Subject: Remote-controlled tracked loaders for disaster response

Dear colleagues,

Our agency equips fire services and power utilities for work in collapsed or contaminated sites. We intend to tender for a tracked skid steer loader with a grapple bucket. It must work from the seat or, with the seat empty, by radio with live pictures from up to 300 m in the open. We expect to call off 150 machines a year.

Rated load is 1,361 kg (3,000 lb). The machine must tip rubble over a 2.2 m truck side, with its edge at least 0.9 m ahead of the tracks. It must take hold of pieces 800 mm thick, break out with 22 kN at the edge, push with 35 kN and travel at 9 km/h. Four hours of hard work must be possible on one tank.

Many sites have weak floor slabs: ground pressure may not exceed 40 kPa unloaded, with driver and fuel. Ground clearance must be 190 mm. Gates and trailers limit the machine, with grapple and antennas, to 2.3 m wide, 4.4 m long, 2.9 m high and 5.2 t without driver and fuel.

It must carry our existing attachments (ISO 24410 face, ISO 16028 size 12.5 hydraulic couplers) and run on 12 V. Driver protection to ISO 3471 and ISO 3449 must be proved by test. A lost radio link must stop the machine, as must a button reachable from the ground.

District workshops do the repairs, so valves, oil tank and fuses must be reachable without a crane.

Bids are compared on price. We aim for €140,000 a machine, complete with grapple and remote control.

Kind regards,
Equipment Procurement

# The design

**Weak floors and a short trailer**

I size the ground contact at the mass limit. 5.2 t plus about 150 kg of driver and fuel, at 40 kPa, needs 1.31 m². The end wheels stand 1,618 mm apart, so each track must be at least 405 mm wide. I take 450 mm. Two tracks, an 860 mm frame and a gap of 110 mm on each side of it come to 1,980 mm, and a 2,032 mm bucket clears a path for them.

A low, oval track would put its drive motor among the rubble. I raise the sprocket to 590 mm and let the track run as a triangle. The belly then sits at 221 mm.

35 kN of push on a 233 mm drive radius asks 4.1 kNm of each sprocket. A fast motor with a planetary gearbox would do it, but a radial-piston motor of 980 cm³ does it directly: 980 cm³ × 34.5 MPa / 2π = 5.4 kNm in theory, and I count on 5.0. At 120 rpm that is 10.5 km/h. A motor stalled in reverse loads the front idler through both runs of track, at most 2 × 21.5 = 43 kN, so the recoil spring is preloaded to 46 kN.

The 60 kW diesel is 665 mm long and the pumps 600 mm. In line they would need 1,265 mm, and the bay behind the bulkhead has 970. So the engine lies across the rear, the pumps lie across ahead of it, and a banded belt joins them. Pulleys of 180 and 160 mm turn the pumps at 2,700 rpm.

The fuel tank lies flat under the deck, between the cross beams. It holds 83 L up to its vent.

**Lifting nearly straight up**

A single-pivot arm is the cheap answer. With its pivot where my arm top is, it would swing the bucket pin out to 1,800 mm ahead of the track's middle at half height, where the machine tips soonest. A four-bar, with a short rear link and a long control link, keeps the pin within about 1,620 mm and still ends at 3.27 m.

Near the bottom, 134 mm of rod raises the load by 830 mm, a ratio of 6.2. Load and grapple (about 500 kg) need 1,861 × 9.81 × 6.2 = 113 kN, and the arms add roughly 20. Two 76 mm cylinders at 22.8 MPa give 207 kN. That also covers the very top, where the ratio reaches about 8.

The tilt cylinders have the same bore and a 45 mm rod, so they pull 67 kN each. Near the ground their lever is 178 mm, which makes 24 kNm and 24.8 kN at the edge. At full dump the lever shrinks to 56 mm and leaves 7.5 kNm. Rolling back a load that has stuck needs about 6.

Each boom is a box 120 mm wide in 6 mm S355. Breakout bends each arm with 31 kNm ahead of the boom's bend, which is about 150 MPa there. One arm alone would see about 300.

**Holding rubble that is never even**

One full-width jaw would stop on the highest lump. I use two jaws, each with two tines and its own 50 mm cylinder. Shut, each grips with 45 kN × 145 mm / 784 mm = 8.3 kN at the tips. They open to about 920 mm.

The coupler hooks under the attachment's lip and drops two sprung wedges with 12° ramps through its slots. Hand levers lock 9° past dead centre.

**An empty seat**

Actuators on the joysticks would add moving parts and get in a driver's way. The joysticks already speak over a CAN bus, so the remote kit joins that bus. Its computer and interface board sit in a housing on the roof rack. The antennas stand beside it, at the machine's highest point and with short leads.

Two relays with contacts in series hold the loader's main relay in. A lost link in remote mode, the key or either stop button drops them: the engine stops, the spools lock and the brakes close. A selector in the cab silences the kit for manual driving. In remote mode, the radio is obeyed only after the arming button on the tailgate has been pressed and with the seat empty.

**What 150 a year and the price allow**

Castings for arms and frame would need large patterns for few parts. Laser-cut, bent and welded plate needs none, and the linkage's 40 mm pin holes are bored after welding, so distortion doesn't shift them. Lift and tilt cylinders share cap, piston, gland and head ring. One 40 mm pin diameter serves lift and tilt. The twelve track wheels a machine make 1,800 a year, enough for sand casting in ductile iron. The tanks are rotationally moulded. Only the tailgate and cab roof, curved in two directions, get press tools. Engine, pumps, motors, tracks, valve, coolers, seat and all electronics but the kit's interface board are bought.

Tilt and auxiliary hoses run from the valve into the towers, up the rear link and through the arms, with loops at the pivots. The grapple's feed hangs in a loop at the coupler. Cab leads enter beside the cab's hinge, so they stay plugged in when it tips.

**Building and repairing**

The welded frame comes first. Tanks and deck go in from the rear, before the motors block the way. Wheels, motors and tracks follow, then engine, belt and pumps as one module from above, the coolers, cab, control links, arms, rear link, coupler with grapple, tailgate and kit.

For repair, two front bolts come out and the cab tips 60° on gas springs that lock. That opens up the oil tank, valve and fuses. The fuel tank is the price of this layout: it comes out only after engine, track motors and deck.

**Against the brief**

- Rated load 1,361 kg: lifting force met, stability missed. I estimate tipping at 2,840 kg at the longest reach, about twice the rated load. At the 35 % customary for tracked loaders, that would allow only about 990 kg with this grapple. It is the main risk. A counterweight at the tail must raise tipping to 1,361 / 0.35 = 3,890 kg, to be proved by test. The mass limit leaves 650 kg for it; its weight and place have to be worked out.
- Truck side 2.2 m: met, the dumped edge is at 2.48 m. Reach 0.9 m: met, 1.09 m, or 1.06 with the idlers fully forward.
- Grip 800 mm: met, 920. Clamping force falls to about 2.9 kN per jaw fully open.
- Breakout 22 kN: to be tested. The cylinders give 24.8, but the grapple's own 500 kg, about half a metre ahead of the pin, take some 2.5 of it. The 22.3 left allows almost nothing for friction, so the tilt cylinders need more bore or a longer lever before that test. Push 35 kN: met at peak torque, 43, where the ground gives grip. Speed 9 km/h: met, 10.5.
- Four hours: met by calculation. 60 kW burns about 18 L/h, and 80 usable litres last 4.4 h.
- Ground pressure 40 kPa: met, 32, or 36 if the counterweight brings the machine to 5.2 t. Clearance 190 mm: met, 221.
- Size and mass: width and height met, at 2.03 m and 2.57. Before the counterweight, the machine is 3.93 m long and weighs 4.55 t. The counterweight will take most of the mass that is left, so length and mass must be checked with it.
- Attachments: the hydraulic couplers and the 813 mm slot spacing conform. The round-shanked wedges and plain top edge are simpler than the ISO 24410 profile, so fit is to be tested on your attachments. Before that, wedges and top edge must take the standard's profile, and the grapple's lips and slots must follow.
- 12 V: met, as battery, starter, valves, lamps and kit are all 12 V parts.
- ISO 3471, ISO 3449, 300 m of radio range and the stop functions: to be tested.
- Access without a crane: met for valve, oil tank and fuses.
- Price: not costed. Suppliers' prices and shop hours must be added up against the €140,000 before the bid. Plate weldments, shared cylinder parts, moulded tanks and the bus-connected kit serve it.

Two more places need watching. With the idlers fully forward, I estimate that the dumped bucket passes the tracks by only 3 mm. Weld tolerances or a stone can use that up, so the idlers' forward travel or the dump angle near the ground must be cut back. The other is the bucket's hooking lips, as a torn lip could drop the grapple. In 10 mm plate their inner corners might reach about 350 MPa at breakout, close to yield. So the lips are 15 mm thick: that leaves 350 / 1.5² = 156 MPa if the corners are bent, and 350 / 1.5 = 233 if they are only pulled. They still need a strain-gauge test.

The model that follows doesn't yet have the counterweight or the standard coupler profile. Both hold up its release, as do the breakout force and the bucket's room at the tracks.

design.py (build123d, millimetres) builds the pieces and their assembly, and ends with product, the parts list, where each made piece names the folder of its shop programs. Its other words: bodies: what moves as one, the first standing still; joins: how the copies of a body hold; joints: a tree, each at 0 in the pose drawn; stops: copies that meet at the end of a range; loops: pins that close a linkage; couples: gears, screws, belts and cables; followers: pushed along until they touch; springs: their two ends; cables: drawn only; order: each copy with the way it comes from, and how far; show: about six seconds of the product at work; digs: goes into the ground; yearly: how many are made in a year; spec: the ratings, loads, sizes and flows of such a product; drives: what moves each axis; tools: tool points with their payload. Part 1 of 7:

FILE: design.py
"""Remote-controlled compact track loader with a twin grapple.

x runs across (the machine's left is positive), y to the rear from the middle of the tracks, z up.
Points of the side view are (y, z); a third number rounds that corner, or chamfers it if negative.
Crosswise sizes are distances from the centre plane.
"""

import math
from collections import defaultdict, namedtuple
from functools import cache

from build123d import *


# ---------------------------------------------------------------- axes, with the bucket level and 190 off the ground
FRONT_IDLER, REAR_IDLER, SPROCKET = (-809, 226), (809, 203), (500, 590)
TOWER_PIN, BOOM_PIN = (1310, 1400), (1030, 1940)  # the rear link
SPUR_PIN, CONTROL_PIN = (530, 1115), (-520, 995)  # the control link
LIFT_FOOT, LIFT_PIN = (1100, 570), (680, 1460)  # the lift cylinder
BUCKET_PIN, TILT_FOOT, TILT_PIN = (-1331, 384), (-905, 1135), (-1416, 565)  # the bucket pin lies so far ahead and so low that the dumped bucket passes the tracks
JAW_PIN, JAW_FOOT, JAW_ROD_PIN = (-1685, 828), (-1690, 975), (-2290, 845)
LIFT_RANGE, TILT_RANGE, JAW_RANGE = (-40, 605), (-86, 288), (-149, 0)  # rod travel from this pose
PAYLOAD_KG, LOAD_Y = 1361, -1750  # the rated load, and where it lies in the bucket
BOOM_MID, TILT_MID, JAW_MID = 525, 372, 556  # planes of the cylinders

# ---------------------------------------------------------------- undercarriage
TRACK_MID, TRACK_W, TRACK_LINKS = 765, 450, 55  # rubber track 450 x 86 x 55
TRACK_BODY, TRACK_LUG, TRACK_CORD = 38, 20, 32
HORN_IN, HORN_OUT, HORN_H = 23, 55, 36
SPROCKET_TEETH, SPROCKET_ROOT, SPROCKET_TIP, SPROCKET_T = 17, 201, 223, 40
FRONT_IDLER_R, REAR_IDLER_R, ROLLER_R = 168, 145, 100
ROLLERS = [(-345 + 270 * k, TRACK_BODY + TRACK_LUG + ROLLER_R) for k in range(4)]
RAIL_GAP, RAIL_T, YOKE_T = 115, 15, 12  # half the room between a track frame's plates
AXLE_D, WHEEL_BORE, WHEEL_CORE, WHEEL_BUSH_L, WHEEL_FLOAT = 50, 60, 56, 55, 0.3
WHEEL_PRESS, CAP_SEAL = 0.09, (3, 4, 2.4)  # the O-ring between axle and cap: cord, groove width and depth
FACE_SEAL, SEAL_RECESS, TORIC_SQUEEZE = (92, 70, 10), 9, 1.5  # one ring of a metal face seal: outside, bore, height
SEAL_FLOAT, SEAL_RAMP = 1.5, 1.5  # the room behind each ring, and how much its seat narrows toward the floor
CAP_D, CAP_SOCKET, CAP_FLOOR, AXLE_TAP = 104, 10, 6, 40
AXLE_SHIM, AXLE_SHIM_T, SIDE_SHIM_T, YOKE_PLAY = (80, 20.2), 1, 3, 2  # shims are picked to suit the welded gap
YOKE_IN = RAIL_GAP - YOKE_PLAY - YOKE_T
AXLE_HALF, IDLER_AXLE_HALF = (gap - AXLE_SHIM_T - CAP_FLOOR for gap in (RAIL_GAP, YOKE_IN))
TREAD_IN, WHEEL_WAIST, FLANK_IN, WHEEL_SEAT = 62, 56, 4, WHEEL_BUSH_L + 2
RAIL = [(-905, 135, 60), (-640, 115), (900, 115, 70), (900, 290, 70), (330, 345, 80), (160, 460, 80), (-620, 345), (-905, 315, 60)]
RAIL_COVER = [(-610, 340), (150, 450, 12), (300, 335, 12), (640, 305)]
CHEEK = [(-900, 150, 55), (-560, 170, 20), (-560, 325, 20), (-900, 305, 55)]
NOSE_TIE, NOSE_TIE_AT = 130, (-520, 128)  # it joins the rails' noses under the yoke, as the cover does above it
# The front idler slides along a rising line; places on it are measured from the idler
RECOIL_RISE, TENSION_TRAVEL, RECOIL_TRAVEL = 9, (-25, 40), 40  # drawn right back, the idler lets the track off
SLIDER, SLIDER_AT, YOKE_H, YOKE_BACK, YOKE_BACK_T = (120, 54, RAIL_T + 5), 30, 90, 218, 40
ABUTMENT_AT, ABUTMENT_T, ABUTMENT_EDGES, RAM_SPIGOT = 930, 30, (-105, 60), 24
RECOIL_D, RECOIL_WIRE, RECOIL_FROM, RECOIL_TO, RECOIL_SEAT_T, RECOIL_HEAD_T, RECOIL_GUIDE_R, PUSH_ROD_D = 130, 28, 565, 850, 20, 12, 35, 36
GREASE_VALVE_AT, GREASE_VALVE_DROP, GREASE_WINDOW = RECOIL_TO + RECOIL_SEAT_T / 2, 45, (100, 50)  # the valve faces the rail's window over all of its travel
BEAM, BEAM_WALL, BEAM_YS, BEAM_Z = 110, 8, (-420, 160), 287
WEB_H, WEB_Z = 85, 308  # webs lead the beams' walls across the track frames, above the rollers

# The track motor, along its axis from the mounting face
MOTOR_X, MOTOR_PAD_T, MOTOR_HOLE = 455, 25, 215
MOTOR_PAD, MOTOR_RIB_T, MOTOR_RIB_W = (380, 280), 15, 90
MOTOR_R, MOTOR_BOLT_R, MOTOR_BOLT_ANGLES = 122, 152, (-16, 0, 16, 164, 180, 196)
CAM_FROM, CAM_TO, CAM_LOBES, CAM_MEAN, CAM_LIFT = 25, 75, 6, 83, 18
MOTOR_PISTONS, MOTOR_PISTON_D, CAM_ROLLER_R = 8, 38, 14
HUB_FACE, HUB_T, HUB_PILOT, HUB_BOLT_R, HUB_BOLTS, MUD_HOLES = 290, 28, 140, 95, 12, 6
MOTOR_BEARINGS, BRAKE_DISCS = (105, 215), (-95, -103)

# ---------------------------------------------------------------- main frame
FRAME_X, FRAME_T, TOWER_X, TOWER_T, DECK_Z, FENDER_T = 420, 10, 590, 15, 900, 8
FRAME_OUT, CLEARANCE, REAR_Y, BULKHEAD_Y = FRAME_X + FRAME_T, 221, 1420, 450
FRAME_SIDE = [(-800, CLEARANCE), (1000, CLEARANCE), (REAR_Y, 400), (REAR_Y, 1470, 60), (1150, 1480, 200), (BULKHEAD_Y, 1570, 30),
              (385, 1535, 25), (385, 1465, 25), (BULKHEAD_Y, 1420, 10), (BULKHEAD_Y, DECK_Z - FENDER_T),
              (-826, DECK_Z - FENDER_T), (-940, 560), (-940, 400)]
BELLY, BELLY_T = [(-933, 399), (-798, 226, 20), (999, 226, 20), (1415, 403)], 10
NOSE, NOSE_T = [(-937, 404), (-937, 560, 12), (-825, 889, 12), (-660, 889)], 6
TOWER = [(600, 885), (640, 885), (1054, 392), (REAR_Y, 392, 20), (REAR_Y, 1490, 90), (1150, 1530, 150), (960, 1480, 110), (925, 1050, 200), (770, 912, 120), (600, 905)]
TOWER_WALL, TOWER_WALL_T = [(654, 888), (1060, 400, 12), (1417, 400, 12), (1417, 1330)], 6
FENDER_IN, FENDER_FRONT, FENDER_REAR = 340, -575, 655
CONTROL_LUG = [(-572, DECK_Z), (-430, DECK_Z), (-482, 1037, 36), (-562, 1037, 36)]
FENDER_GUSSET, FENDER_GUSSET_YS = (200, 20), (-560, -445)  # under the lugs: depth and tip
GRILLE, GRILLE_T, GRILLE_HALF = [(460, 1560), (1250, 1400, 6), (1372, 1311.5, 6), (1418, 1311.5)], 3, 405
GRILLE_SLOTS, GRILLE_PITCH, GRILLE_BOLT_X = 7, 112, 280
TOP_BAR_Y, TOP_BAR_Z, TOP_BAR_BOLT_Y = 1390, 1290, 12
BAR_SECTION = (60, 40, 6, 8)  # of the top bar and the control links: width, height, wall, corner
STEP_Y, STEP_BOLTS = -738, [(-200, -738), (200, -738)]
BELLY_BOLTS = [(x, v) for x in (-220, 220) for v in (110, 350)]
FLOOR_Z, FLOOR_T, FLOOR_YS = 531, 8, (-880, 300)  # the deck over the fuel tank
FLOOR_BOLTS = [(-440, 585), (220, 585)]
HOSE_HOLE, HOSE_HOLE_D = (1200, 882), 120  # from the engine bay into the towers
OUTLET_SLOT, OUTLETS = (180, 11), [(615 + 195 * i, 940 + 21 * j) for i in range(3) for j in range(12)]  # the cooling air leaves by both sides
SIGHT_HOLE, SIDE_HOLES = (-70, 760), [(150, 715), (90, 805), (-15, 727), (-100, 850), (-330, 740)]
FOOT_WALL_Y, FOOT_WALL_T, FOOT_WALL_TOP = -366, 3, 898  # it shuts the foot well off from the hoses and the engine's air
GROMMET_WALL, GROMMET_LIP = 3, 3

# Tailgate
GATE_HALF, GATE_ZS, GATE_T, GATE_CORNER, GATE_EDGE = 545, (412, 1313), 4, 75, 45
GATE_SKIN = [(1538, 380), (1586, 600, 120), (1586, 665, 60), (1580, 690, 60), (1580, 950, 60), (1556, 1000, 60), (1556, 1350)]
GATE_BAND_Y, GATE_SCREWS = GATE_SKIN[4][0], [(460, 925), (460, 830), (0, 925), (-480, 925), (-480, 800)]
TAIL_LAMP_X, TAIL_LAMP_Z, TAIL_LAMP, ALARM_Z = 410, 1105, (160, 150), 1107
# The kit's stop and arming buttons stand in a guard on top of the tailgate, well ahead of its bulge and in reach from the ground
REAR_BUTTONS, BUTTON_GUARD_XS, BUTTON_GUARD_YS, BUTTON_GUARD_H, BUTTON_GUARD_T = [(-320, 1475), (-395, 1475)], (-435, -265), (1432, 1503), 48, 5
HINGE_X, HINGE_Y, HINGE_ZS, LATCH_Z, HINGE_T, GATE_PIN_D, GATE_GRIP = 572, 1445, (540, 1150), 540, 10, 16, 20.9
LATCH_PIN_L, E_CLIP = 110, (23, 12, 1.3)  # DIN 6799 12: outside, groove, thickness

# ---------------------------------------------------------------- pins of the lift and tilt
PIN_D, BUSH_OD, BUSH_L = 40, 48, 45
PIN_HOLE = PIN_D  # plates and collars of every fork are bored in line after welding
BUSH_PRESS, PIN_PLAY = 0.08, 0.16  # a bush closes by about 0.06 as it is pressed in
GREASE_D, NIPPLE_TAP, PLUG_TAP = 5, 7, 18
COLLAR_D, KEEPER_L, COLLAR_L, SPACER_L, EAR_COLLAR_L = 70, 28, 10, 41, 16
SLEEVE_D, EYE_FLAT, WIDE_EYE_L, TILT_EYE_L, BOOM_SLEEVE_L, TOE_SLEEVE_L, TOWER_SLEEVE_L = 80, 33, 104, 60, 122, 106, 158
CLEVIS_PIN_L, LINK_PIN_L, TOWER_PIN_L, ROD_PIN_L, KNEE_PIN_L, BUCKET_PIN_L = 158, 184, 213, 138, 296, 166
JAW_PIN_D, JAW_BUSH_OD, JAW_EYE_D, JAW_EYE_L, JAW_EYE_FLAT, LUG_T = 30, 36, 56, 50, 22, 12
LUG_IN = JAW_EYE_L / 2 + 1

# ---------------------------------------------------------------- lift arms
BOOM_IN, BOOM_OUT, BOOM_T = 465, 585, 6
BOOM = [(-780, 1325), (370, 1712, 60), (535, 1875, 250), (790, 1985, 300), (1100, 2020, 72), (1100, 1862, 72), (860, 1810, 200), (765, 1640, 300),
        (745, 1405, 55), (610, 1350, 80), (578, 1058, 48), (462, 1066, 48), (420, 1385, 90), (250, 1445, 150), (-780, 1156)]
BOOM_TOP = [(-740, 1333), (372.5, 1707.5, 62), (538, 1871, 242), (791.5, 1980, 292), (1030, 2007)]
BOOM_BOTTOM = [(-770, 1164), (250, 1450, 152), (424.5, 1388.5, 92), (448, 1210)]
BOOM_BACK = [(965, 1838), (856.5, 1814, 202), (760, 1641, 302), (752, 1548)]
KNEE, TOE = (-1041, 1124), (-1426, 334)  # ends of the leg's front edge
INSTEP = (-1299, 312), (-1218, 437)  # its back is hollowed to pass an attachment's flange at full dump
LEG = [(-500, 1425), (-860, 1365, 80), (*KNEE, 20), (*TOE, 64), (*INSTEP[0], 64), (*INSTEP[1], 100), (-1020, 545, 150), (-700, 1100, 120), (-500, 1238)]
LEG_FRONT = [(-585, 1406), (-857, 1360.5, 72), (-1036.5, 1121.5, 12), (-1369, 439)]
LEG_BACK = [(-1263, 380), (-1221, 441, 102), (-1023.5, 549, 142), (-704, 1103.5, 122), (-615, 1165)]
LEG_IN, LEG_T, LEG_TAPER, LEG_NARROW = 437, 8, 400, 60  # the leg narrows below the knee, to pass the track
PACKER = [(-503, 1240), (-503, 1412), (-640, 1368), (-640, 1200)]
ARM_TUBE, ARM_TUBE_D, ARM_TUBE_WALL = (-1105, 596), 102, 10
ARM_TUBE_HALF = BOOM_OUT - LEG_NARROW + LEG_T + 3
LINK_IN, LINK_OUT, LINK_T, LINK_NARROW = 452, 588, 10, 22
LINK = [(1380, 1335, 62), (1385, 1560, 200), (1300, 1870, 200), (1130, 2010, 200), (965, 2020, 62), (965, 1872, 62), (1100, 1810, 120), (1135, 1650, 300), (1235, 1335, 62)]
LINK_BACK = [(1377, 1455), (1380, 1559.5, 192), (1295.5, 1867, 192), (1150, 1987)]
LINK_TAPER = (50, 215)  # along the straight of its back
LINK_TUBE, LINK_TUBE_D = (1215, 1815), 110
COUPLERS_AT, COUPLERS_AIM, COUPLER_BOLTS, ARM_CAMERA = (-815, 1295), 203, [(-34, 0), (34, 0)], (545, 215)  # on the left knee
KNEE_PATTERN = (24, 3, 9)  # radius, number and size of the holes that would take the camera on the right knee
COUPLER_BLOCK, BOSS_H = 46, 16
COUPLER_PORTS, COUPLER_L, KNEE_HOLE, KNEE_HOLE_D = (28, -28), 290, (-800, 1185), 56  # the tilt hoses leave the arm by the hole
COUPLER_WINDOW = (38, 94)  # behind the block: its hoses are drawn out through it and made up outside
HOSE_GUIDE, HOSE_GUIDE_X, HOSE_GUIDE_AIM = (110, 110, 30, 14, 2), 160, 160  # a hoop on the arms' cross tube: width, height, bend, tube and wall
KNEE_TUBE_D, HOOD_T, HOOD_R, HOOD_LEG = 100, 10, 44, 30  # a hood round the tube carries the inner ear of the tilt cylinder's foot
PROP_FROM, PROP_L, PROP_BOLTS, PROP_IN, PROP_T = 130, 690, (250, 700), 32, 5
PROP_BOSS_D, PROP_BOLT_Y = 26, 33  # the two bolts that stow the prop also shut it round the lift rod

Ram = namedtuple("Ram", "bore tube rod flat base thread screw")  # flat: of the eye; base: where the cap widens to the tube
BIG = Ram(bore=76, tube=90, rod=45, flat=EYE_FLAT, base=EYE_FLAT + 8, thread=85, screw=20)
SMALL = Ram(bore=50, tube=62, rod=32, flat=JAW_EYE_FLAT, base=JAW_EYE_FLAT + 24, thread=56, screw=16)
CAP_SEAT, CAP_NOSE, PISTON_L, ROD_RECESS, ROD_TAP = 14, 36, 45, 10, 42
GLAND_NOSE, GLAND_SPIGOT, GLAND_THREAD, GLAND_FLANGE, RING_SOCKET = 36, 20, 24, 10, 10
RAM_PITCH, PORT_PITCH, SPANNER_HOLE, RELIEF_MPA = 2, 1.5, (6.5, 6), 22.8
SEAL_CORD, SEAL_GROOVE, SEAL_DEPTH = 4, 5, 3.2  # O-rings of 90 Shore seal what doesn't slide
GLAND_RINGS = [("rod guide", -4, 15, 1.5), ("rod seal", 15, 8, 4), ("wiper", 27, 4, 4)]  # each groove's start, width and depth under the sliding face
PISTON_RINGS = [("piston guide", 3.5, 10, 1.5), ("piston seal", 18.5, 8, 4), ("piston guide", 31.5, 10, 1.5)]
METAL_GAP, LIP_SQUEEZE, LEAD_IN, ROD_CHAMFER = 0.25, 0.4, (1.5, 2.6), 1.5  # the guide rings keep the iron off rod and bore
PORT_SEAT, PORT_BORE, TILT_SPARE = 4, 12, 2  # the coupler meets its stops with stroke to spare
Fitting = namedtuple("Fitting", "thread bore flats")
RAM_FITTING, AUX_FITTING = Fitting(18, PORT_BORE, 24), Fitting(22, 15, 27)
JAW_RESTRICTOR = RAM_FITTING._replace(bore=1.5)  # in the cap's port of a jaw cylinder, it sets the jaw's speed both ways
WELD_BEVEL, WELD_ROOT = 50, 1  # the cap is bevelled for a weld through the barrel's whole wall, and its spigot backs the root
TILT_STROKE = (TILT_RANGE[0] - TILT_SPARE, TILT_RANGE[1] + TILT_SPARE)
GLAND_SEAL_Z, PORT_D, PORT_H, PORT_IN, FITTING_H = -12, 26, 18, (15, 29), 14
GUARD_HALF, GUARD_T, GUARD_L, GUARD_TOP, GUARD_POSTS = 65, 4, 375, 56, (110, 235)

# ---------------------------------------------------------------- coupler and grapple
# The coupler has the face of ISO 24410, 1140 x 420, and latches in its slots, 813 apart, but with round-shanked wedges and a plain top edge
# The bucket's back stands under the middle of its tube, set in from the sides' rear edges, and its line starts below the floor
HEEL, BACK_LEAN = (-1363, 159), 22  # points on the back are (behind it, up along it)
COUPLER_HALF, COUPLER_FROM, COUPLER_TO, COUPLER_T, RIB_PLAY = 570, 90, 510, 10, 3
EAR_T, EAR_XS = 15, (325, 420, 543)
COUPLER_TUBE, COUPLER_TUBE_D = (108, 230), 76
TILT_STOP = (EAR_XS[2] - EAR_XS[1] - EAR_T, 50, 25)  # bars between the ears meet the legs at full rollback and full dump
WEDGE_X, WEDGE_W, WEDGE_D, STEM_D = 403, 36, 32, 20
# A wedge's flat ramp beds on the rear wall of its slot, in a flange that lies square to it, draws the grapple onto the coupler, and locks itself
WEDGE_ANGLE, WEDGE_NOSE, WEDGE_SLOT, SLOT_SPAN, FLANGE = 12, 7, (50, 33), 813, (1000, 68)  # the nose: from the axis to the ramp, at the tip
FLANGE_ROOT = (0.6, COUPLER_FROM - 2)  # it stands on the bend of the bucket's heel
WEDGE_TIP, WEDGE_PIN_U, WEDGE_SHOULDER, GUIDE_U, LOWER_GUIDE_US = 56, 170, 200, 290, (98, 138)
GUIDE_T, GUIDE_BACK, GUIDE_BOLTS = 20, 55, (-34, -18)
SPRING_D, SPRING_WIRE, SPRING_COILS, SPRING_FREE = 29, 3.2, 13, 120  # 145 N on the seated wedge
# Shut, the link's pin stands free in a slot of the wedge, so that the spring may seat the wedge so much deeper or higher than drawn
LATCH_DOWEL, LOCK_DOWEL, DOWEL_GRIP, PIN_SLOT_W, WEDGE_FEED, WEDGE_RISE, WEDGE_LIFT = (12, 32), (6, 30), 0.03, 12.4, 6, 8, 32
LATCH_DOWEL_HOLE, LOCK_DOWEL_HOLE = (round(d - DOWEL_GRIP, 2) for d, _ in (LATCH_DOWEL, LOCK_DOWEL))
SLOT_DROP, LOCK_U = WEDGE_LIFT + 1, WEDGE_PIN_U - WEDGE_RISE - (LATCH_DOWEL[0] + LOCK_DOWEL[0]) / 2
# Shut, the crank stands 9 degrees past dead centre, so that a push on the wedge presses the lever onto its stop
LEVER_X, CRANK, CRANK_SHUT, LEVER_SWING, LEVER_HALF, LATCH_LINK, LATCH_T = 278, 30, -48, 90, 17, 200, 10
CRANK_PIN = polar(CRANK, CRANK_SHUT)
LEVER_U = WEDGE_PIN_U + math.sqrt(LATCH_LINK**2 - (WEDGE_X - LEVER_X - CRANK_PIN[0]) ** 2) - CRANK_PIN[1]
# Friction pivots of the latch levers and the seat bar: disc springs press the lever on a lining with 1.9 kN, for 12 N m
SHOULDER_D, SHOULDER_HOLE, SHOULDER_L, PIVOT_L, SHOULDER_THREAD = 12, 12.5, 12, 25, 16
LEVER_T, LINING_T, STOP_PIN_D, STOP_PIN_L = 12, 2, 16, 41
GRAPPLE_HALF, BUCKET_IN, BUCKET_SIDE_T, SHELL_T = 1016, 996, 12, 6
FLOOR_LEVEL, EDGE_T, BASE_EDGE_T, BASE_EDGE_YS, EDGE_YS, EDGE_BEVEL, EDGE_LAND = 210, 20, 25, (-2245, -1995), (-2293, -2095), 25, 2
EDGE_BOLTS = [(254 * (k - 3.5), -2140) for k in range(8)]
# The cutting edge takes plough bolts with the No. 3 head of ASME B18.9, sunk under its ground face to let it wear
PLOUGH_D, PLOUGH_L, PLOUGH_THREAD, PLOUGH_SUNK = 16, 65, 38, 3  # the length is with the head
PLOUGH_HEAD_D, PLOUGH_ANGLE, PLOUGH_RIM, PLOUGH_NECK = 27, 80, 1.3, 12.5  # rim and square neck end so far from the head's face
EDGE_WASHER, EDGE_WASHER_T = (30, 17), 3  # ISO 7089, hardened to 300 HV, under nuts of class 10
BUCKET_SIDE = [(-2225, FLOOR_LEVEL), (-1400, FLOOR_LEVEL, 30), (-1325, 245, 15), (-1562, 832, 50), (-1700, 835, 60), (-1655, 620, 300), (-1680, 410, 150), (-2130, 310, 100), (-2225, 250, 10)]
BUCKET_SIDE_HOLES = [(-1715, 385), (-1755, 310)]
TOP_TUBE_U, TOP_TUBE_D, TOP_TUBE_WALL = 648, 102, 8
BACK_TOP, HEEL_R, BUCKET_RIB_W = TOP_TUBE_U - TOP_TUBE_D / 2, 16, 45  # back and lips butt on the tube, and the ribs reach round it
HINGE_LUG = [(-1640, 735), (-1735, 815, 28), (-1692, 875, 28), (-1585, 800)]
RAM_LUG = [(-1686, 770, 60), (-1735, 1000, 30), (-1672, 1020, 30), (-1552, 830, 30)]
RAM_LUG_FEET = [(69, 0), (-63, 0)]  # from the tube's axis: it straddles half the tube
TINE_OFF, TINE_T = 244, 20
TINE = [(-1645, 870, 39), (-2150, 848, 300), (-2350, 760, 150), (-2318, 460, 400), (-2222, 237, 8), (-2178, 237, 8), (-2192, 450, 400), (-2160, 705, 120), (-1950, 775, 300), (-1645, 788, 39)]
JAW_TUBE, JAW_TUBE_D = (-2265, 728), 76
GUSSET_KNEE, GUSSET_TIP, GUSSET_T, GUSSET_WIDTHS = (-2324, 600), (-2224, 285), 8, (195, 150, 70, 25)
ROD_LUG = [(-2206, 745, 40), (-2256, 878, 28), (-2324, 878, 12), (-2324, 770), (-2290, 735), (-2222, 709)]  # it reaches round the back of the tube
SKID, SKID_XS, SKID_Y = (100, 630, 20), (-800, -400, 0, 400, 800), -1770  # they lap under the base edge
MANIFOLD_U, MANIFOLD, MANIFOLD_BOLTS = 555, (130, 60, 32), [(-50, 0), (50, 0)]

# ---------------------------------------------------------------- cab
CAB_HALF, CAB_T, CAB_Z, RIM_Z, ROOF_Z = 425, 4, 916, 1950, 2025
CAB_IN, POST, POST_WALL, POST_GAP = CAB_HALF - CAB_T, 60, 4, 0.15
CAB_FRONT, CAB_REAR = ((-605, CAB_Z), (-500, RIM_Z)), ((430, CAB_Z), (280, RIM_Z))
ROOF_FRONT, BROW = -620, ((-530, 1700), (-620, 1948.5))
GRID_PITCH, GRID_HOLE, GRID_STILE = 58, 52, (4, 14)  # one upright is wider: after which column, and by how much
ROOF_CORNER, REAR_WALL_IN, REAR_WALL_T = 42, 5, 3
WORK_LAMP = [(384, -8), (228, -8), (384, -152)]  # on the brow, from its top edge
WORK_LAMP_SCREWS = [(400, -40), (305, -102)]
REAR_WINDOW, REAR_WINDOW_UP, ROOF_WINDOW, ROOF_WINDOW_Y = (660, 300), 836, (440, 340), -260
ROOF_GRID, ROOF_PITCH, ROOF_HOLE, ROOF_HOLE_R = (6, 5), 70, 50, 8  # under its window the roof is a grid, which stops what falls from the grapple
PANE_T, GLAZING_WEB, GLAZING_LIP = 5, 8, 7  # the rear pane sits in a rubber seal, and pushes out as the second way out
CAB_HINGE, CAB_TIP, CAB_PAD_X, CAB_PAD_Y, CAB_LUG_X, CAB_LUG_T, CAB_BUSH = (415, 1500), 60, 380, -480, 394, 20, (42, 30)
CAB_LUG_GAP = FRAME_X - CAB_LUG_X - CAB_LUG_T  # each lug floats in a fork, between the frame's side and a cheek on the bulkhead
CAB_CHEEK_X = CAB_LUG_X - CAB_LUG_GAP - LUG_T
GAS_FOOT, GAS_HEAD, GAS_BOSS, GAS_EYE_T = (480, 940), (250, 1300), (30, 14), 10
SEAT_BOLTS = [(x, y) for x in (-170, 170) for y in (-250, 60)]
JOYSTICK_X, JOYSTICK_Y, JOYSTICK_BOLTS = 312, -345, (-70, 110)
PANEL_Y, BAND_Z = -320, 1918
HARNESS_X, HARNESS_UP, HARNESS_D = 295, 610, 40  # the leads enter the rear wall beside the hinge, so that the cab tips with them plugged in
SWITCH_X, SWITCH_PLATE, SWITCH_UP, SWITCH_HOLES = 388, (80, 216, 3), 747, [(0, 0), (0, -68), (0, 68)]  # stop button, key and manual/remote selector, behind the right front post
BAR_FOOT, BAR_TOP, BAR_D, BAR_WALL, BAR_R = (20, 1540), (-100, 1890), 38, 3, 100  # the seat bar stands raised
BAR_PIVOT, BAR_SWING, BAR_STOP_R, BAR_SENSOR_ANGLE = (200, 1470), 78, 50, -32
SENSOR_D, SENSOR_PITCH = 12, 1  # proximity switch IEC 60947-5-2, M12 x 1
BRACKET_X = CAB_IN - POST - LUG_T
BAR_X = BRACKET_X - LINING_T - LEVER_T / 2
HANDLE_D, HANDLE_WALL, HANDLE_R, HANDLE_OUT, HANDLE_L, HANDLE_UP = 20, 2.5, 40, 80, 370, 240

# ---------------------------------------------------------------- engine bay
CRANKSHAFT, PUMP_SHAFT, BELT_IDLER = (1060, 620), (640, 900), (900, 875)
ENGINE_FEET = [(x, y) for x in (-300, 190) for y in (830, 1290)]
ENGINE_RAIL_Z, ENGINE_RAIL_T, MOUNT_H = 420, 20, 30
FOOT_T, MOUNT_HOLE, MOUNT_BORE, MOUNT_GRIP, REBOUND_RING, SLEEVE_FLANGE_T = 15, 30, 20, 0.6, (56, 12), 4  # engine and cab float between two rubber rings
TENSIONER, TENSIONER_SWING = (945, 695), (-25, 25)  # its arm takes up 43 of belt, and gives 40 to fit one
BELL_X, PUMP_PLATE_T, BELT_X, BELT_W, BELT_T = 300, 15, 355, 52, 4
VEES, VEE_TOP, VEE_DEPTH, VEE_ANGLE, RIB_DEPTH = (-17.5, 0, 17.5), 15.2, 15, 38, 13  # grooves for a banded belt 3/5VX
ENGINE_PULLEY_R, PUMP_PULLEY_R, BELT_IDLER_R, PULLEY_HALF, PULLEY_WEB, PUMP_HUB = 90, 80, 60, 30, 24, 44
BELL_BOLT_R, BELL_BOLT_ANGLES, PULLEY_BOLT_R = 180, (45, 225, 315, 170), 45
PUMP_PILOT, PUMP_BOLT_SPAN, PUMP_SHAFT_D, KEY_W, KEYWAY = 101.6, 146, 25.4, 6.35, 15.7  # SAE J744 B flange with B-B keyed shaft
GUARD_STUDS, GUARD_EDGES = [(815, 735), (1215, 640)], (100, -257)
MUFFLER, EXHAUST_X, EXHAUST_Y = (1268, 1230), 255, 1305
TURBO, TURBO_ENDS = (865, 1075), (-75, 165)  # its axis, and the ends of its exhaust and air stubs
PIPE_D, PIPE_WALL, PIPE_R, PIPE_X, MUFFLER_STUB, TAILPIPE_D = 60, 2, 120, -350, 135, 60
SHIELD_YS, SHIELD_Z, SHIELD_TOP, SHIELD_T, SHIELD_HALF = (1184, 1400), 1112, 1320, 1.5, 400
AIR_CLEANER, AIR_CLEANER_OUT, AIR_OUTLET, AIR_INLET = (1230, 1018), 95, 190, (105, 120, 137)  # its foot, its axis off the wall, and the ends of its stubs
AIR_CLEANER_BOLTS = [(AIR_CLEANER[0] + way * 70, AIR_CLEANER[1]) for way in (-1, 1)]
AIR_BORE, AIR_BEND, HOSE_WALL, HOSE_LAP, CLAMP_W, SLEEVE_CLAMP_W = 76, 70, 5, 35, 12, 50
AIR_HOSE = AIR_BORE + 2 * HOSE_WALL
SNORKEL, SNORKEL_TOP = (FRAME_X - AIR_INLET[2], AIR_CLEANER[0] - AIR_INLET[0]), 1380  # it takes outside air from above the baffle, under a closed strip of the grille
FILTER_BOLTS, FILLER_BOLTS, FILLER_LEAN = [(1270, 1060), (1330, 1060)], [(1300, 765), (1370, 765)], 45  # the filler leans out to the open tailgate
FILLER_SPOUT = (0, -90, 48)
FAN_Y, FAN_Z, SHROUD_YS, SHROUD_T, FAN_D, FAN_RING = 775, 1200, (495, 1055), 4, 444, (4, 45)
SHROUD_HALF, BAFFLE_T, BAFFLE_REAR, BAFFLE_BOLTS = FRAME_X - SIDE_SHIM_T, 2, (1235, 1399), [(x, y) for x in (-360, 360) for y in (505, 1040)]
BAFFLE_HOLE = 7  # ISO 273 coarse, for the scatter of the bought radiator's threads
RADIATOR_Z, RADIATOR_T, RADIATOR_BOLTS = 1292, 70, [(560, 1327), (990, 1327)]
FUEL_TANK, OIL_TANK, TANK_WALL, SPOUT_L, SPOUT_BORE = (820, 450, 290), (200, 400, 300), 6, 40, 32
SPOUT_D, SPOUT_BEAD, SPOUT_IN, RETURN_PIPE, RETURN_ELBOW = 50, 1.5, 62, 32, (55, 115)  # the elbow's corner beyond its spout, and its height
BIG_HOSE, RETURN_HOSE = SPOUT_D + 2 * HOSE_WALL, RETURN_PIPE + 2 * HOSE_WALL
FUEL_TANK_Y, FUEL_SENDER, SENDER_H, FUEL_DRAIN = sum(BEAM_YS) / 2, (68, 30), 22, (0, 170)  # the sender is reached through the deck, the drain plug through the belly
TUB_DRAINS = [(x, y) for x in (-385, 385) for y in (-520, 85, 260, 940)]
TANK_PAD, TANK_PAD_X, STOP_PLAY = (30, 380, 10), 200, 3  # foam takes up the scatter of the moulded tanks and the battery
FUEL_SPOUT_Z, OIL_SPOUT_Z, TANK_PORT_D, OIL_CAP, OIL_CAP_D = 220, 60, 24, (-4, -130), 40
FUEL_PORTS = {"feed": (-100, 170), "return": (-200, 170), "vent": (-290, 243)}  # in the rear face
OIL_PORTS = {"drain": (-12, 250)}  # above the oil; the return has a spout of its own, at the far end from the suction
OIL_TANK_AT, VALVE_AT, BATTERY_AT, BATTERY = (-285, 10), (200, 60), (190, 1431), (330, 172, 220)
BATTERY_POSTS, POST_D, SHELF_T, SHELF_BOLT_XS = [(-125, 50), (90, 50)], 18, 8, (60, 330)  # minus, plus
BATTERY_ACROSS = (BATTERY[1], BATTERY[0], BATTERY[2])  # as its strap sees it
VALVE_FOOT, UNIT_FOOT = 12, 4
CONTROLLERS, FUSE_BOX = [(-70, y) for y in (-200, -30, 140)], (200, -270)
STRAP_W, STRAP_T, STRAP_R, STRAP_FOOT, STOP_T = 35, 4, 6, 45, 8
STRAP_PAD, STOP_PAD_UP = (TANK_PAD[0], 300, TANK_PAD[2]), 33  # each strap seats on its feet, and presses through foam at its top and its legs
OIL_STRAP_AT = (OIL_TANK_AT[0] - 52, OIL_TANK_AT[1])

# ---------------------------------------------------------------- remote-control kit
RACK_Z, RACK_T, RACK_YS, RACK_LEG_YS = 2060, 4, (-480, 110), (-420, 50)
BOX_AT, BOX, BOX_WALL, BOX_FLOOR, LID_T, GASKET_T = (-40, -140), (320, 180, 80), 12, 14, 4, 1.5
GASKET_SET = 0.8 * GASKET_T  # the gaskets of the lid and of its lamps are squeezed by a fifth
LID_Z, FLOOR_TAP = BOX[2] + GASKET_SET, 9.5  # the floor's holes are blind
BOX_CORNER, LID_TAP, BOARD_T = 10, 12, 1.6
BOX_BOLTS = [(-130, 0), (0, 70), (0, -70)]
LID_SCREWS = [(x, y) for x in (-153, 0, 153) for y in (-84, 84)]
GLAND_PITCH, GLAND_Z = 22, 38
BOX_VENT, LAMP_GASKET = (-20, BOX_FLOOR + 7), (44, 8.5)  # a membrane vent low in the rear wall lets the housing dry
FRONT_GLANDS, REAR_GLANDS = [-100, -78, *range(36, 125, GLAND_PITCH)], [-100, -65, *range(36, 125, GLAND_PITCH)]  # those over 0 face the computer
BOARD_AT, BOARD, BOARD_HOLES, SPACER_H = (-70, 0), (100, 110), [(x, y) for x in (-45, 45) for y in (-50, 50)], 8
BOARD_PLUGS = {"power": (-30, 45), "bus": (5, 45), "stop": (-30, -45), "mode": (-17.5, -45), "computer": (42, 10), "beacon": (25, -45), "white": (10, -45), "green": (-5, -45)}
COMPUTER_AT, COMPUTER_SCREWS = (70, 0), [(-60, 0), (60, 0)]
BEACON, WHITE_LAMP, GREEN_LAMP = (30, -45), (-35, -35), (-90, 30)  # on the lid
MAST, WHIPS, PAN_CAMERA = (0, -315), [(-190, 40), (-120, 70)], (85, -385)
CAMERAS = [((-340, -280), -55), ((340, -280), 55), ((-222, -390), 15), ((200, 40), 180)]  # place and bearing
GPS_ANTENNA = (370, -430)
PAN_Z, TILT_Z, STUD_L = 70, 178, 14


# ================================================================ sketches and features
SIDE = Plane.YZ
PLAN = Plane.XY
FRONT = Plane.XZ


def polar(r, degrees, centre=(0, 0)):
    return (centre[0] + r * math.cos(math.radians(degrees)), centre[1] + r * math.sin(math.radians(degrees)))


def bearing_of(p, q):
    return math.degrees(math.atan2(q[1] - p[1], q[0] - p[0]))


def span(p, q):
    return math.dist(p[:2], q[:2])


def outline(points):
    """A face through the points, with its corners rounded or chamfered."""
    corners = []
    for before, point, after in zip([points[-1], *points], points, [*points[1:], points[0]]):
        p, r = Vector(*point[:2]), point[2] if len(point) > 2 else 0
        a, b = (Vector(*before[:2]) - p).normalized(), (Vector(*after[:2]) - p).normalized()
        half = math.acos(max(-1, min(1, a.dot(b)))) / 2
        reach = r / math.tan(half) if r > 0 else -r
        corners.append((p + a * reach, p + (a + b).normalized() * (r / math.sin(half) - r) if r > 0 else None, p + b * reach))
    edges = []
    for (start, middle, end), following in zip(corners, [*corners[1:], corners[0]]):
        if (end - start).length > 1e-6:
            edges.append(Edge.make_line(start, end) if middle is None else Edge.make_three_point_arc(start, middle, end))
        if (following[0] - end).length > 1e-6:
            edges.append(Edge.make_line(end, following[0]))
    face = Face(Wire(edges))
    return face if face.normal_at().Z > 0 else -face


def shifted(path, by):
    """The path moved to its left; each corner keeps its centre."""
    ways = [(Vector(*q[:2]) - Vector(*p[:2])).normalized() for p, q in zip(path, path[1:])]
    moved = []
    for point, a, b in zip(path, [ways[0], *ways], [*ways, ways[-1]]):
        p = Vector(*point[:2]) + Vector(-a.Y - b.Y, a.X + b.X) * (by / (1 + a.dot(b)))
        moved.append((p.X, p.Y, point[2] - by * math.copysign(1, a.cross(b).Z) if len(point) > 2 and point[2] else 0))
    return moved


def band(path, t):
    """The section of a bent sheet: its middle line, with the inside radius at each bend."""
    middle = [(*p[:2], p[2] + t / 2) if len(p) > 2 else p for p in path]
    return outline(shifted(middle, t / 2) + shifted(middle, -t / 2)[::-1])


def oblong(w, h, r=0, at=(0, 0)):
    return outline([(at[0] + i * w / 2, at[1] + j * h / 2, r) for i, j in ((-1, -1), (1, -1), (1, 1), (-1, 1))])


def box_section(w, h, wall, r):
    return oblong(w, h, r) - oblong(w - 2 * wall, h - 2 * wall, r - wall)


def disc(d, at=(0, 0)):
    return Face(Wire.make_circle(d / 2, Plane((*at[:2], 0))))


def hull(circles):
    """The outline of a taut band round circles (centre, radius), listed anticlockwise."""
    normals = tangents(circles)
    edges = []
    for (centre, r), before, after, (other, s) in zip(circles, [normals[-1], *normals], normals, [*circles[1:], circles[0]]):
        edges.append(Edge.make_three_point_arc(*(polar(r, before + (after - before) % 360 * k / 2, centre) for k in range(3))))
        edges.append(Edge.make_line(polar(r, after, centre), polar(s, after, other)))
    return Face(Wire(edges))


def tangents(circles):
    """The outward direction of each straight run of that band."""
    return [bearing_of(p, q) - math.degrees(math.acos((r - s) / span(p, q))) for (p, r), (q, s) in zip(circles, [*circles[1:], circles[0]])]


def cut(plane, faces, depth=1200, both=True):
    """Cuts the faces through the piece, square to the plane."""
    start = plane.offset(-depth) if both else plane
    extrude([start * f for f in faces], depth * (1 + both), dir=plane.z_dir, mode=Mode.SUBTRACT)


def holes(plane, points, d, depth=1200, both=True):
    cut(plane, [disc(d, p) for p in points], depth, both)


def spin(points, mode=Mode.ADD):
    """Revolves a half section (radius, height) about z."""
    revolve(FRONT * outline(points), Axis.Z, mode=mode)


def block(xs, ys, zs, r=0, mode=Mode.ADD):
    box = Solid.make_box(xs[1] - xs[0], ys[1] - ys[0], zs[1] - zs[0], Plane((xs[0], ys[0], zs[0])))
    add(box.fillet(r, box.edges()) if r else box, mode=mode)


def barrel(p, q, d, r=0, mode=Mode.ADD):
    way = Vector(q) - Vector(p)
    solid = Solid.make_cylinder(d / 2, way.length, Plane(Vector(p), z_dir=way))
    add(solid.fillet(r, solid.edges().filter_by(GeomType.CIRCLE)) if r else solid, mode=mode)


def slope(p, q, lift=0):
    """The plane of a flat that runs from p to q in the side view: x across, y along it."""
    angle = math.radians(bearing_of(p, q))
    return Plane((0, *p[:2]), x_dir=(1, 0, 0), z_dir=(0, -math.sin(angle), math.cos(angle))).offset(lift)


def ring_section(od, bore, length, lead=1):
    return [(bore / 2, 0, -lead), (od / 2, 0, -lead), (od / 2, length, -lead), (bore / 2, length, -lead)]


def on_back(w, u):
    """A point given from the bucket's back, in the side view."""
    return polar(u, 90 + BACK_LEAN, polar(w, BACK_LEAN, HEEL))


def from_back(p):
    return polar(span(HEEL, p), bearing_of(HEEL, p) - BACK_LEAN)


# Hexagon bolts ISO 4017 and nuts ISO 4032: across flats, head height, nut height, pitch, clearance hole
Metric = namedtuple("Metric", "flats head nut pitch hole")
M = {3: Metric(5.5, 2, 2.4, 0.5, 3.4), 4: Metric(7, 2.8, 3.2, 0.7, 4.5), 5: Metric(8, 3.5, 4.7, 0.8, 5.5), 6: Metric(10, 4, 5.2, 1, 6.6), 8: Metric(13, 5.3, 6.8, 1.25, 9),
     10: Metric(16, 6.4, 8.4, 1.5, 11), 12: Metric(18, 7.5, 10.8, 1.75, 13.5), 16: Metric(24, 10, 14.8, 2, 17.5), 20: Metric(30, 12.5, 18, 2.5, 22)}


def hexagon(flats, at=(0, 0)):
    return outline([polar(flats / math.sqrt(3), 60 * k, at) for k in range(6)])


# ================================================================ standard parts
@cache
def make_bolt(d, length):
    with BuildPart() as bolt:
        extrude(hexagon(M[d].flats), M[d].head)
        spin([(0, 0), (0, -length), (d / 2, -length, -min(0.6, d / 10)), (d / 2, 0)])
    return bolt.part


@cache
def make_cap_screw(d, length):
    head, key = {3: (5.5, 2.5), 4: (7, 3), 5: (8.5, 4), 6: (10, 5), 8: (13, 6), 16: (24, 14), 20: (30, 17)}[d]
    with BuildPart() as screw:
        spin([(0, d), (0, -length), (d / 2, -length, -min(0.6, d / 10)), (d / 2, 0), (head / 2, 0), (head / 2, d, -d / 10)])
        cut(PLAN.offset(0.45 * d), [hexagon(key)], d, both=False)
    return screw.part


@cache
def make_plough_bolt():
    r, head = PLOUGH_D / 2, PLOUGH_HEAD_D / 2
    cone = (head - r) / math.tan(math.radians(PLOUGH_ANGLE / 2))
    with BuildPart() as bolt:
        spin([(0, 0), (0, -PLOUGH_L), (r, -PLOUGH_L, -1), (r, -PLOUGH_RIM - cone), (head, -PLOUGH_RIM), (head, 0)])
        extrude(oblong(PLOUGH_D, PLOUGH_D, 1), -PLOUGH_NECK)
    return bolt.part


@cache
def make_edge_washer():
    with BuildPart() as washer:
        spin(ring_section(*EDGE_WASHER, EDGE_WASHER_T, 0))
    return washer.part


@cache
def make_nut(d):
    with BuildPart() as nut:
        extrude(hexagon(M[d].flats), M[d].nut)
        holes(PLAN, [(0, 0)], d)
    return nut.part


@cache
def make_o_ring(bore, cord):
    with BuildPart() as ring:
        Torus((bore + cord) / 2, cord / 2)
    return ring.part


@cache
def make_grommet(hole, t):
    """A rubber grommet in a plate that lies on z = 0."""
    r, lip = hole / 2, GROMMET_LIP
    with BuildPart() as grommet:
        spin([(r - GROMMET_WALL, -lip, -1), (r + lip, -lip, -1), (r + lip, 0), (r, 0), (r, t), (r + lip, t), (r + lip, t + lip, -1), (r - GROMMET_WALL, t + lip, -1)])
    return grommet.part


@cache
def make_band_clamp(d, width=CLAMP_W):
    with BuildPart() as clamp:  # about its middle, with its screw on +x; a wide band has one at either edge
        extrude(disc(d + 1.6) - disc(d), width / 2, both=True)
        for z in sorted({(CLAMP_W - width) / 2, (width - CLAMP_W) / 2}):
            barrel((d / 2 + 4.5, -9, z), (d / 2 + 4.5, 9, z), 8.5)
            extrude(FRONT * hexagon(7, (d / 2 + 4.5, z)), 14)
    return clamp.part


@cache
def make_grease_nipple():
    with BuildPart() as nipple:
        spin([(0, -5.5), (3, -5.5, -0.5), (3, 3), (2.4, 5.5), (3.25, 7.5), (2, 10), (0, 10)])
        extrude(hexagon(7), 3)
    return nipple.part


@cache
def make_screw_plug():
    with BuildPart() as plug:  # ISO 4026 M6 x 8, set in sealant
        spin([(0, -8), (3, -8, -0.6), (3, 0), (0, 0)])
        cut(PLAN, [hexagon(3)], -3.1, both=False)
    return plug.part


@cache
def make_axle_shim():
    with BuildPart() as shim:
        spin(ring_section(*AXLE_SHIM, AXLE_SHIM_T, 0))
    return shim.part


@cache
def make_side_shim():
    size, slot = 40, M[16].hole
    with BuildPart() as shim:  # it is pushed onto its bolt along -y
        extrude(oblong(size, size, 5), SIDE_SHIM_T)
        cut(PLAN, [oblong(slot, size + slot, slot / 2, (0, -size / 2))])
    return shim.part


# ================================================================ undercarriage
TRACK_WHEELS = [(FRONT_IDLER, FRONT_IDLER_R), (REAR_IDLER, REAR_IDLER_R), (SPROCKET, SPROCKET_ROOT)]


def track_runs():
    """The cord line from the start of the sprocket's wrap: (length, centre, radius, outward direction, angle turned) of each arc and straight."""
    normals = tangents(TRACK_WHEELS)
    wraps = [(after - before) % 360 for before, after in zip([normals[-1], *normals], normals)]
    runs = []
    for k in (2, 0, 1):
        (centre, r), (other, s) = TRACK_WHEELS[k], TRACK_WHEELS[(k + 1) % 3]
        runs.append((math.radians(wraps[k]) * (r + TRACK_CORD), centre, r, normals[k - 1], wraps[k]))
        runs.append((math.sqrt(span(centre, other) ** 2 - (r - s) ** 2), centre, r, normals[k], 0))
    return runs


TRACK_RUNS = track_runs()
TRACK_PITCH = sum(run[0] for run in TRACK_RUNS) / TRACK_LINKS
SPROCKET_PHASE = TRACK_RUNS[0][3] + TRACK_RUNS[0][4] / 2


def on_track(along, out):
    """The point so far along the cord line, and so far outside the running face."""
    along = (along + TRACK_RUNS[0][0] / 2) % (TRACK_PITCH * TRACK_LINKS)
    for length, centre, r, normal, wrap in TRACK_RUNS:
        if along <= length:
            break
        along -= length
    return polar(0 if wrap else along, normal + 90, polar(r + out, normal + wrap * along / length, centre))


def track_blocks(first, step, root, tip):
    """One trapezium every so many links; root and tip are (half length, height)."""
    return [outline([on_track((first + k) * TRACK_PITCH + way * half, out) for way, (half, out) in ((-1, root), (1, root), (1, tip), (-1, tip))]) for k in range(0, TRACK_LINKS, step)]

@cache
def make_track():
    half, top = TRACK_W / 2, TRACK_BODY + TRACK_LUG
    with BuildPart() as track:
        extrude(SIDE * hull([(c, r + TRACK_BODY) for c, r in TRACK_WHEELS]), half, both=True)
        cut(SIDE, [hull(TRACK_WHEELS)])
        for first, start in ((0, -half), (0.5, 12)):  # staggered tread bars
            extrude([SIDE.offset(start) * f for f in track_blocks(first, 1, (29, TRACK_BODY - 4), (21, top))], half - 12)
        horns = track_blocks(0.5, 1, (20, 2), (9, -HORN_H))
        extrude([SIDE.offset(x) * f for x in (HORN_IN, -HORN_OUT) for f in horns], HORN_OUT - HORN_IN)
        cut(SIDE, track_blocks(0, 1, (29, -6), (20, 26)), HORN_IN - 1)  # pockets for the sprocket's teeth
    return track.part


def hub_bolts():
    return [polar(HUB_BOLT_R, 360 * k / HUB_BOLTS) for k in range(HUB_BOLTS)]


@cache
def make_sprocket():
    pitch = 360 / SPROCKET_TEETH
    tooth = ((SPROCKET_ROOT - 5, -5.9, 0), (SPROCKET_TIP, -2.4, 6), (SPROCKET_TIP, 2.4, 6), (SPROCKET_ROOT - 5, 5.9, 0))
    with BuildPart() as sprocket:
        extrude(outline([(*polar(r, k * pitch + turn), corner) for k in range(SPROCKET_TEETH) for r, turn, corner in tooth]), SPROCKET_T)
        extrude(disc(2 * SPROCKET_ROOT), SPROCKET_T)  # the track's bars bed on this circle
        holes(PLAN, [(0, 0)], HUB_PILOT + 2)
        holes(PLAN, hub_bolts(), M[16].hole)
        holes(PLAN, [polar(145, 360 * (k + 0.25) / MUD_HOLES) for k in range(MUD_HOLES)], 50)
    return sprocket.part


def wheel_waist(radius, middle):
    """The cored hollow between the treads, as far as the middle; a roller's third flange keeps the track on."""
    return [(radius, TREAD_IN), (WHEEL_WAIST, TREAD_IN - 4, 10)] + [(WHEEL_WAIST, 19, 8), (radius - 2, 16, 4)] * middle


def hub_face(half):
    """Where a bush's flange bears in the wheel, and a seal ring's recess has its floor, on an axle of that half length."""
    return half - CAP_SOCKET - 2 * FACE_SEAL[2]


def hub_bore(half):
    """From the bush's seat out to the flank: the seal's recess, and the room for the axle's cap."""
    face, seal, cap = hub_face(half), FACE_SEAL[0] / 2, CAP_D / 2 + 2
    return [(WHEEL_BORE / 2, face - WHEEL_SEAT), (WHEEL_BORE / 2, face - 1), (WHEEL_BORE / 2 + 1, face), (seal - SEAL_RAMP, face), (seal, face + SEAL_RECESS - 1),
            (seal + 1, face + SEAL_RECESS), (cap, face + SEAL_RECESS), (cap, half - FLANK_IN)]


def wheel_section(radius, half, middle=False):
    """Two treads beside the track's horns, on a hub with a bush seat in each end and oil between them."""
    right = [(WHEEL_CORE / 2, hub_face(half) - WHEEL_SEAT), *hub_bore(half), (radius, half - FLANK_IN, -1.5), *wheel_waist(radius, middle)]
    return right + [(p[0], -p[1], *p[2:]) for p in reversed(right)]


@cache
def make_track_roller():
    with BuildPart() as roller:
        spin(wheel_section(ROLLER_R, AXLE_HALF, middle=True))
    return roller.part


@cache
def make_rear_idler():
    with BuildPart() as idler:
        spin(wheel_section(REAR_IDLER_R, AXLE_HALF))
    return idler.part


@cache
def make_front_idler():
    with BuildPart() as idler:
        spin(wheel_section(FRONT_IDLER_R, IDLER_AXLE_HALF))
    return idler.part


@cache
def make_wheel_bush():
    """Its flange takes the side thrust against the axle's cap, in the oil inside the face seal."""
    bore, seat, flange, top = AXLE_D / 2, (WHEEL_BORE + WHEEL_PRESS) / 2, FACE_SEAL[1] / 2 - 1, 2 * FACE_SEAL[2] - WHEEL_FLOAT
    with BuildPart() as bush:
        spin([(bore, -WHEEL_BUSH_L, -1), (seat, -WHEEL_BUSH_L, -1), (seat, 0), (flange, 0), (flange, top, -1), (bore, top, -1)])
    return bush.part


@cache
def make_face_seal_ring():
    """It floats clear of its recess's floor on a rubber toric, which the seat's ramp squeezes, and which presses it onto its fellow."""
    r, bore, top = FACE_SEAL[0] / 2, FACE_SEAL[1] / 2, FACE_SEAL[2]
    toric = [(r + TORIC_SQUEEZE - SEAL_RAMP * (1 - z / (SEAL_RECESS - 1)), z) for z in (SEAL_FLOAT + 1.5, SEAL_RECESS - 2)]
    with BuildPart() as ring:  # from the recess's floor; the toric is drawn free
        spin([(bore, SEAL_FLOAT, -1), (r - 3, SEAL_FLOAT), *toric, (r - 1, top), (bore, top, -1)])
    return ring.part


@cache
def make_axle_cap():
    (_, width, depth), bore, seal, middle, top = CAP_SEAL, AXLE_D / 2, FACE_SEAL[0] / 2, CAP_SOCKET / 2, CAP_SOCKET + CAP_FLOOR
    with BuildPart() as cap:
        spin([(seal - SEAL_RAMP, 0), (seal, 1 - SEAL_RECESS), (seal + 1, -SEAL_RECESS), (CAP_D / 2, -SEAL_RECESS, -1), (CAP_D / 2, top, -1), (M[20].hole / 2, top), (M[20].hole / 2, CAP_SOCKET),
              (bore, CAP_SOCKET), (bore, middle + width / 2), (bore + depth, middle + width / 2), (bore + depth, middle - width / 2), (bore, middle - width / 2), (bore, 0, -0.5)])
    return cap.part


def plain_axle(half):
    with BuildPart() as axle:
        spin([(0, -half), ((AXLE_D - PIN_PLAY) / 2, -half, -1), ((AXLE_D - PIN_PLAY) / 2, half, -1), (0, half)])
        for way in (-1, 1):
            barrel((0, 0, way * half), (0, 0, way * (half - AXLE_TAP)), 20, mode=Mode.SUBTRACT)
    return axle.part


def oil_way(mouth, out, tap=NIPPLE_TAP):
    """Drills a pin along z, from a mouth that is tapped M6 to a cross hole."""
    way = math.copysign(1, out - mouth)
    barrel((0, 0, mouth), (0, 0, mouth + way * tap), 6, mode=Mode.SUBTRACT)
    barrel((0, 0, mouth), (0, 0, out + way * GREASE_D / 2), GREASE_D, mode=Mode.SUBTRACT)
    barrel((0, 0, out), (0, AXLE_D, out), GREASE_D - 1, mode=Mode.SUBTRACT)


def axle_oil_way(half):
    return half - AXLE_TAP, hub_face(half) - WHEEL_SEAT, PLUG_TAP


def oiled_axle(half):
    """The hub is filled with oil through a plug under one axle bolt."""
    with BuildPart() as axle:
        add(plain_axle(half))
        oil_way(*axle_oil_way(half))
    return axle.part


@cache
def make_wheel_axle():
    return oiled_axle(AXLE_HALF)


@cache
def make_idler_axle():
    return oiled_axle(IDLER_AXLE_HALF)


@cache
def make_track_rail():
    forward, back = TENSION_TRAVEL
    slot = oblong(SLIDER[0] + back - forward + 2, SLIDER[1] + 1, 4, (SLIDER_AT + (forward + back) / 2, 0))
    access = oblong(*GREASE_WINDOW, 24, (GREASE_VALVE_AT + (forward + back) / 2, -GREASE_VALVE_DROP))
    with BuildPart() as rail:
        extrude(SIDE * outline(RAIL), RAIL_T)
        holes(SIDE, [REAR_IDLER, *ROLLERS], M[20].hole)
        cut(SIDE, [Pos(*FRONT_IDLER) * Rot(0, 0, RECOIL_RISE) * opening for opening in (slot, access)])
    return rail.part


@cache
def make_rail_cover():
    with BuildPart() as cover:
        extrude(SIDE * band(RAIL_COVER, 6), RAIL_GAP, both=True)
    return cover.part


@cache
def make_nose_tie():
    with BuildPart() as tie:
        extrude(oblong(2 * RAIL_GAP, NOSE_TIE), LUG_T)
    return tie.part


@cache
def make_rail_web():
    with BuildPart() as web:
        extrude(FRONT * oblong(2 * RAIL_GAP, WEB_H), LUG_T / 2, both=True)
    return web.part


@cache
def make_pierced_web():
    with BuildPart() as web:  # the yoke's push rod passes through it
        extrude(FRONT * oblong(2 * RAIL_GAP, 106, 0, (0, 19)), LUG_T / 2, both=True)
        cut(FRONT, [oblong(PUSH_ROD_D + 20, PUSH_ROD_D + 8, 21)])
    return web.part


@cache
def make_idler_cheek():
    with BuildPart() as cheek:
        extrude(SIDE * outline(CHEEK), RAIL_T)
        holes(SIDE, [FRONT_IDLER], M[20].hole)
    return cheek.part


@cache
def make_idler_slider():
    with BuildPart() as slider:  # thicker than the rail, so that the axle's bolt clamps cheek, slider and yoke, and the rail stays free
        extrude(SIDE * oblong(*SLIDER[:2], 5, (SLIDER_AT, 0)), SLIDER[2])
        holes(SIDE, [(0, 0)], M[20].hole)
    return slider.part


@cache
def make_abutment():
    low, high = ABUTMENT_EDGES
    with BuildPart() as abutment:  # it is also the web at the rear beam's front wall
        extrude(FRONT * oblong(2 * RAIL_GAP, high - low, 0, (0, (low + high) / 2)), -ABUTMENT_T)
        holes(FRONT, [(0, 0)], RAM_SPIGOT + 1)
    return abutment.part


@cache
def make_yoke_arm():
    half = YOKE_H / 2
    with BuildPart() as arm:
        extrude(SIDE * outline([(-half, -half, 40), (YOKE_BACK, -half), (YOKE_BACK, half), (-half, half, 40)]), YOKE_T)
        holes(SIDE, [(0, 0)], M[20].hole)
    return arm.part


@cache
def make_yoke_back():
    with BuildPart() as back:
        extrude(FRONT * oblong(2 * YOKE_IN, YOKE_H), YOKE_BACK_T / 2, both=True)
    return back.part


@cache
def make_push_rod():
    with BuildPart() as rod:
        barrel((0, 0, YOKE_BACK), (0, 0, RECOIL_FROM + 15), PUSH_ROD_D)
    return rod.part
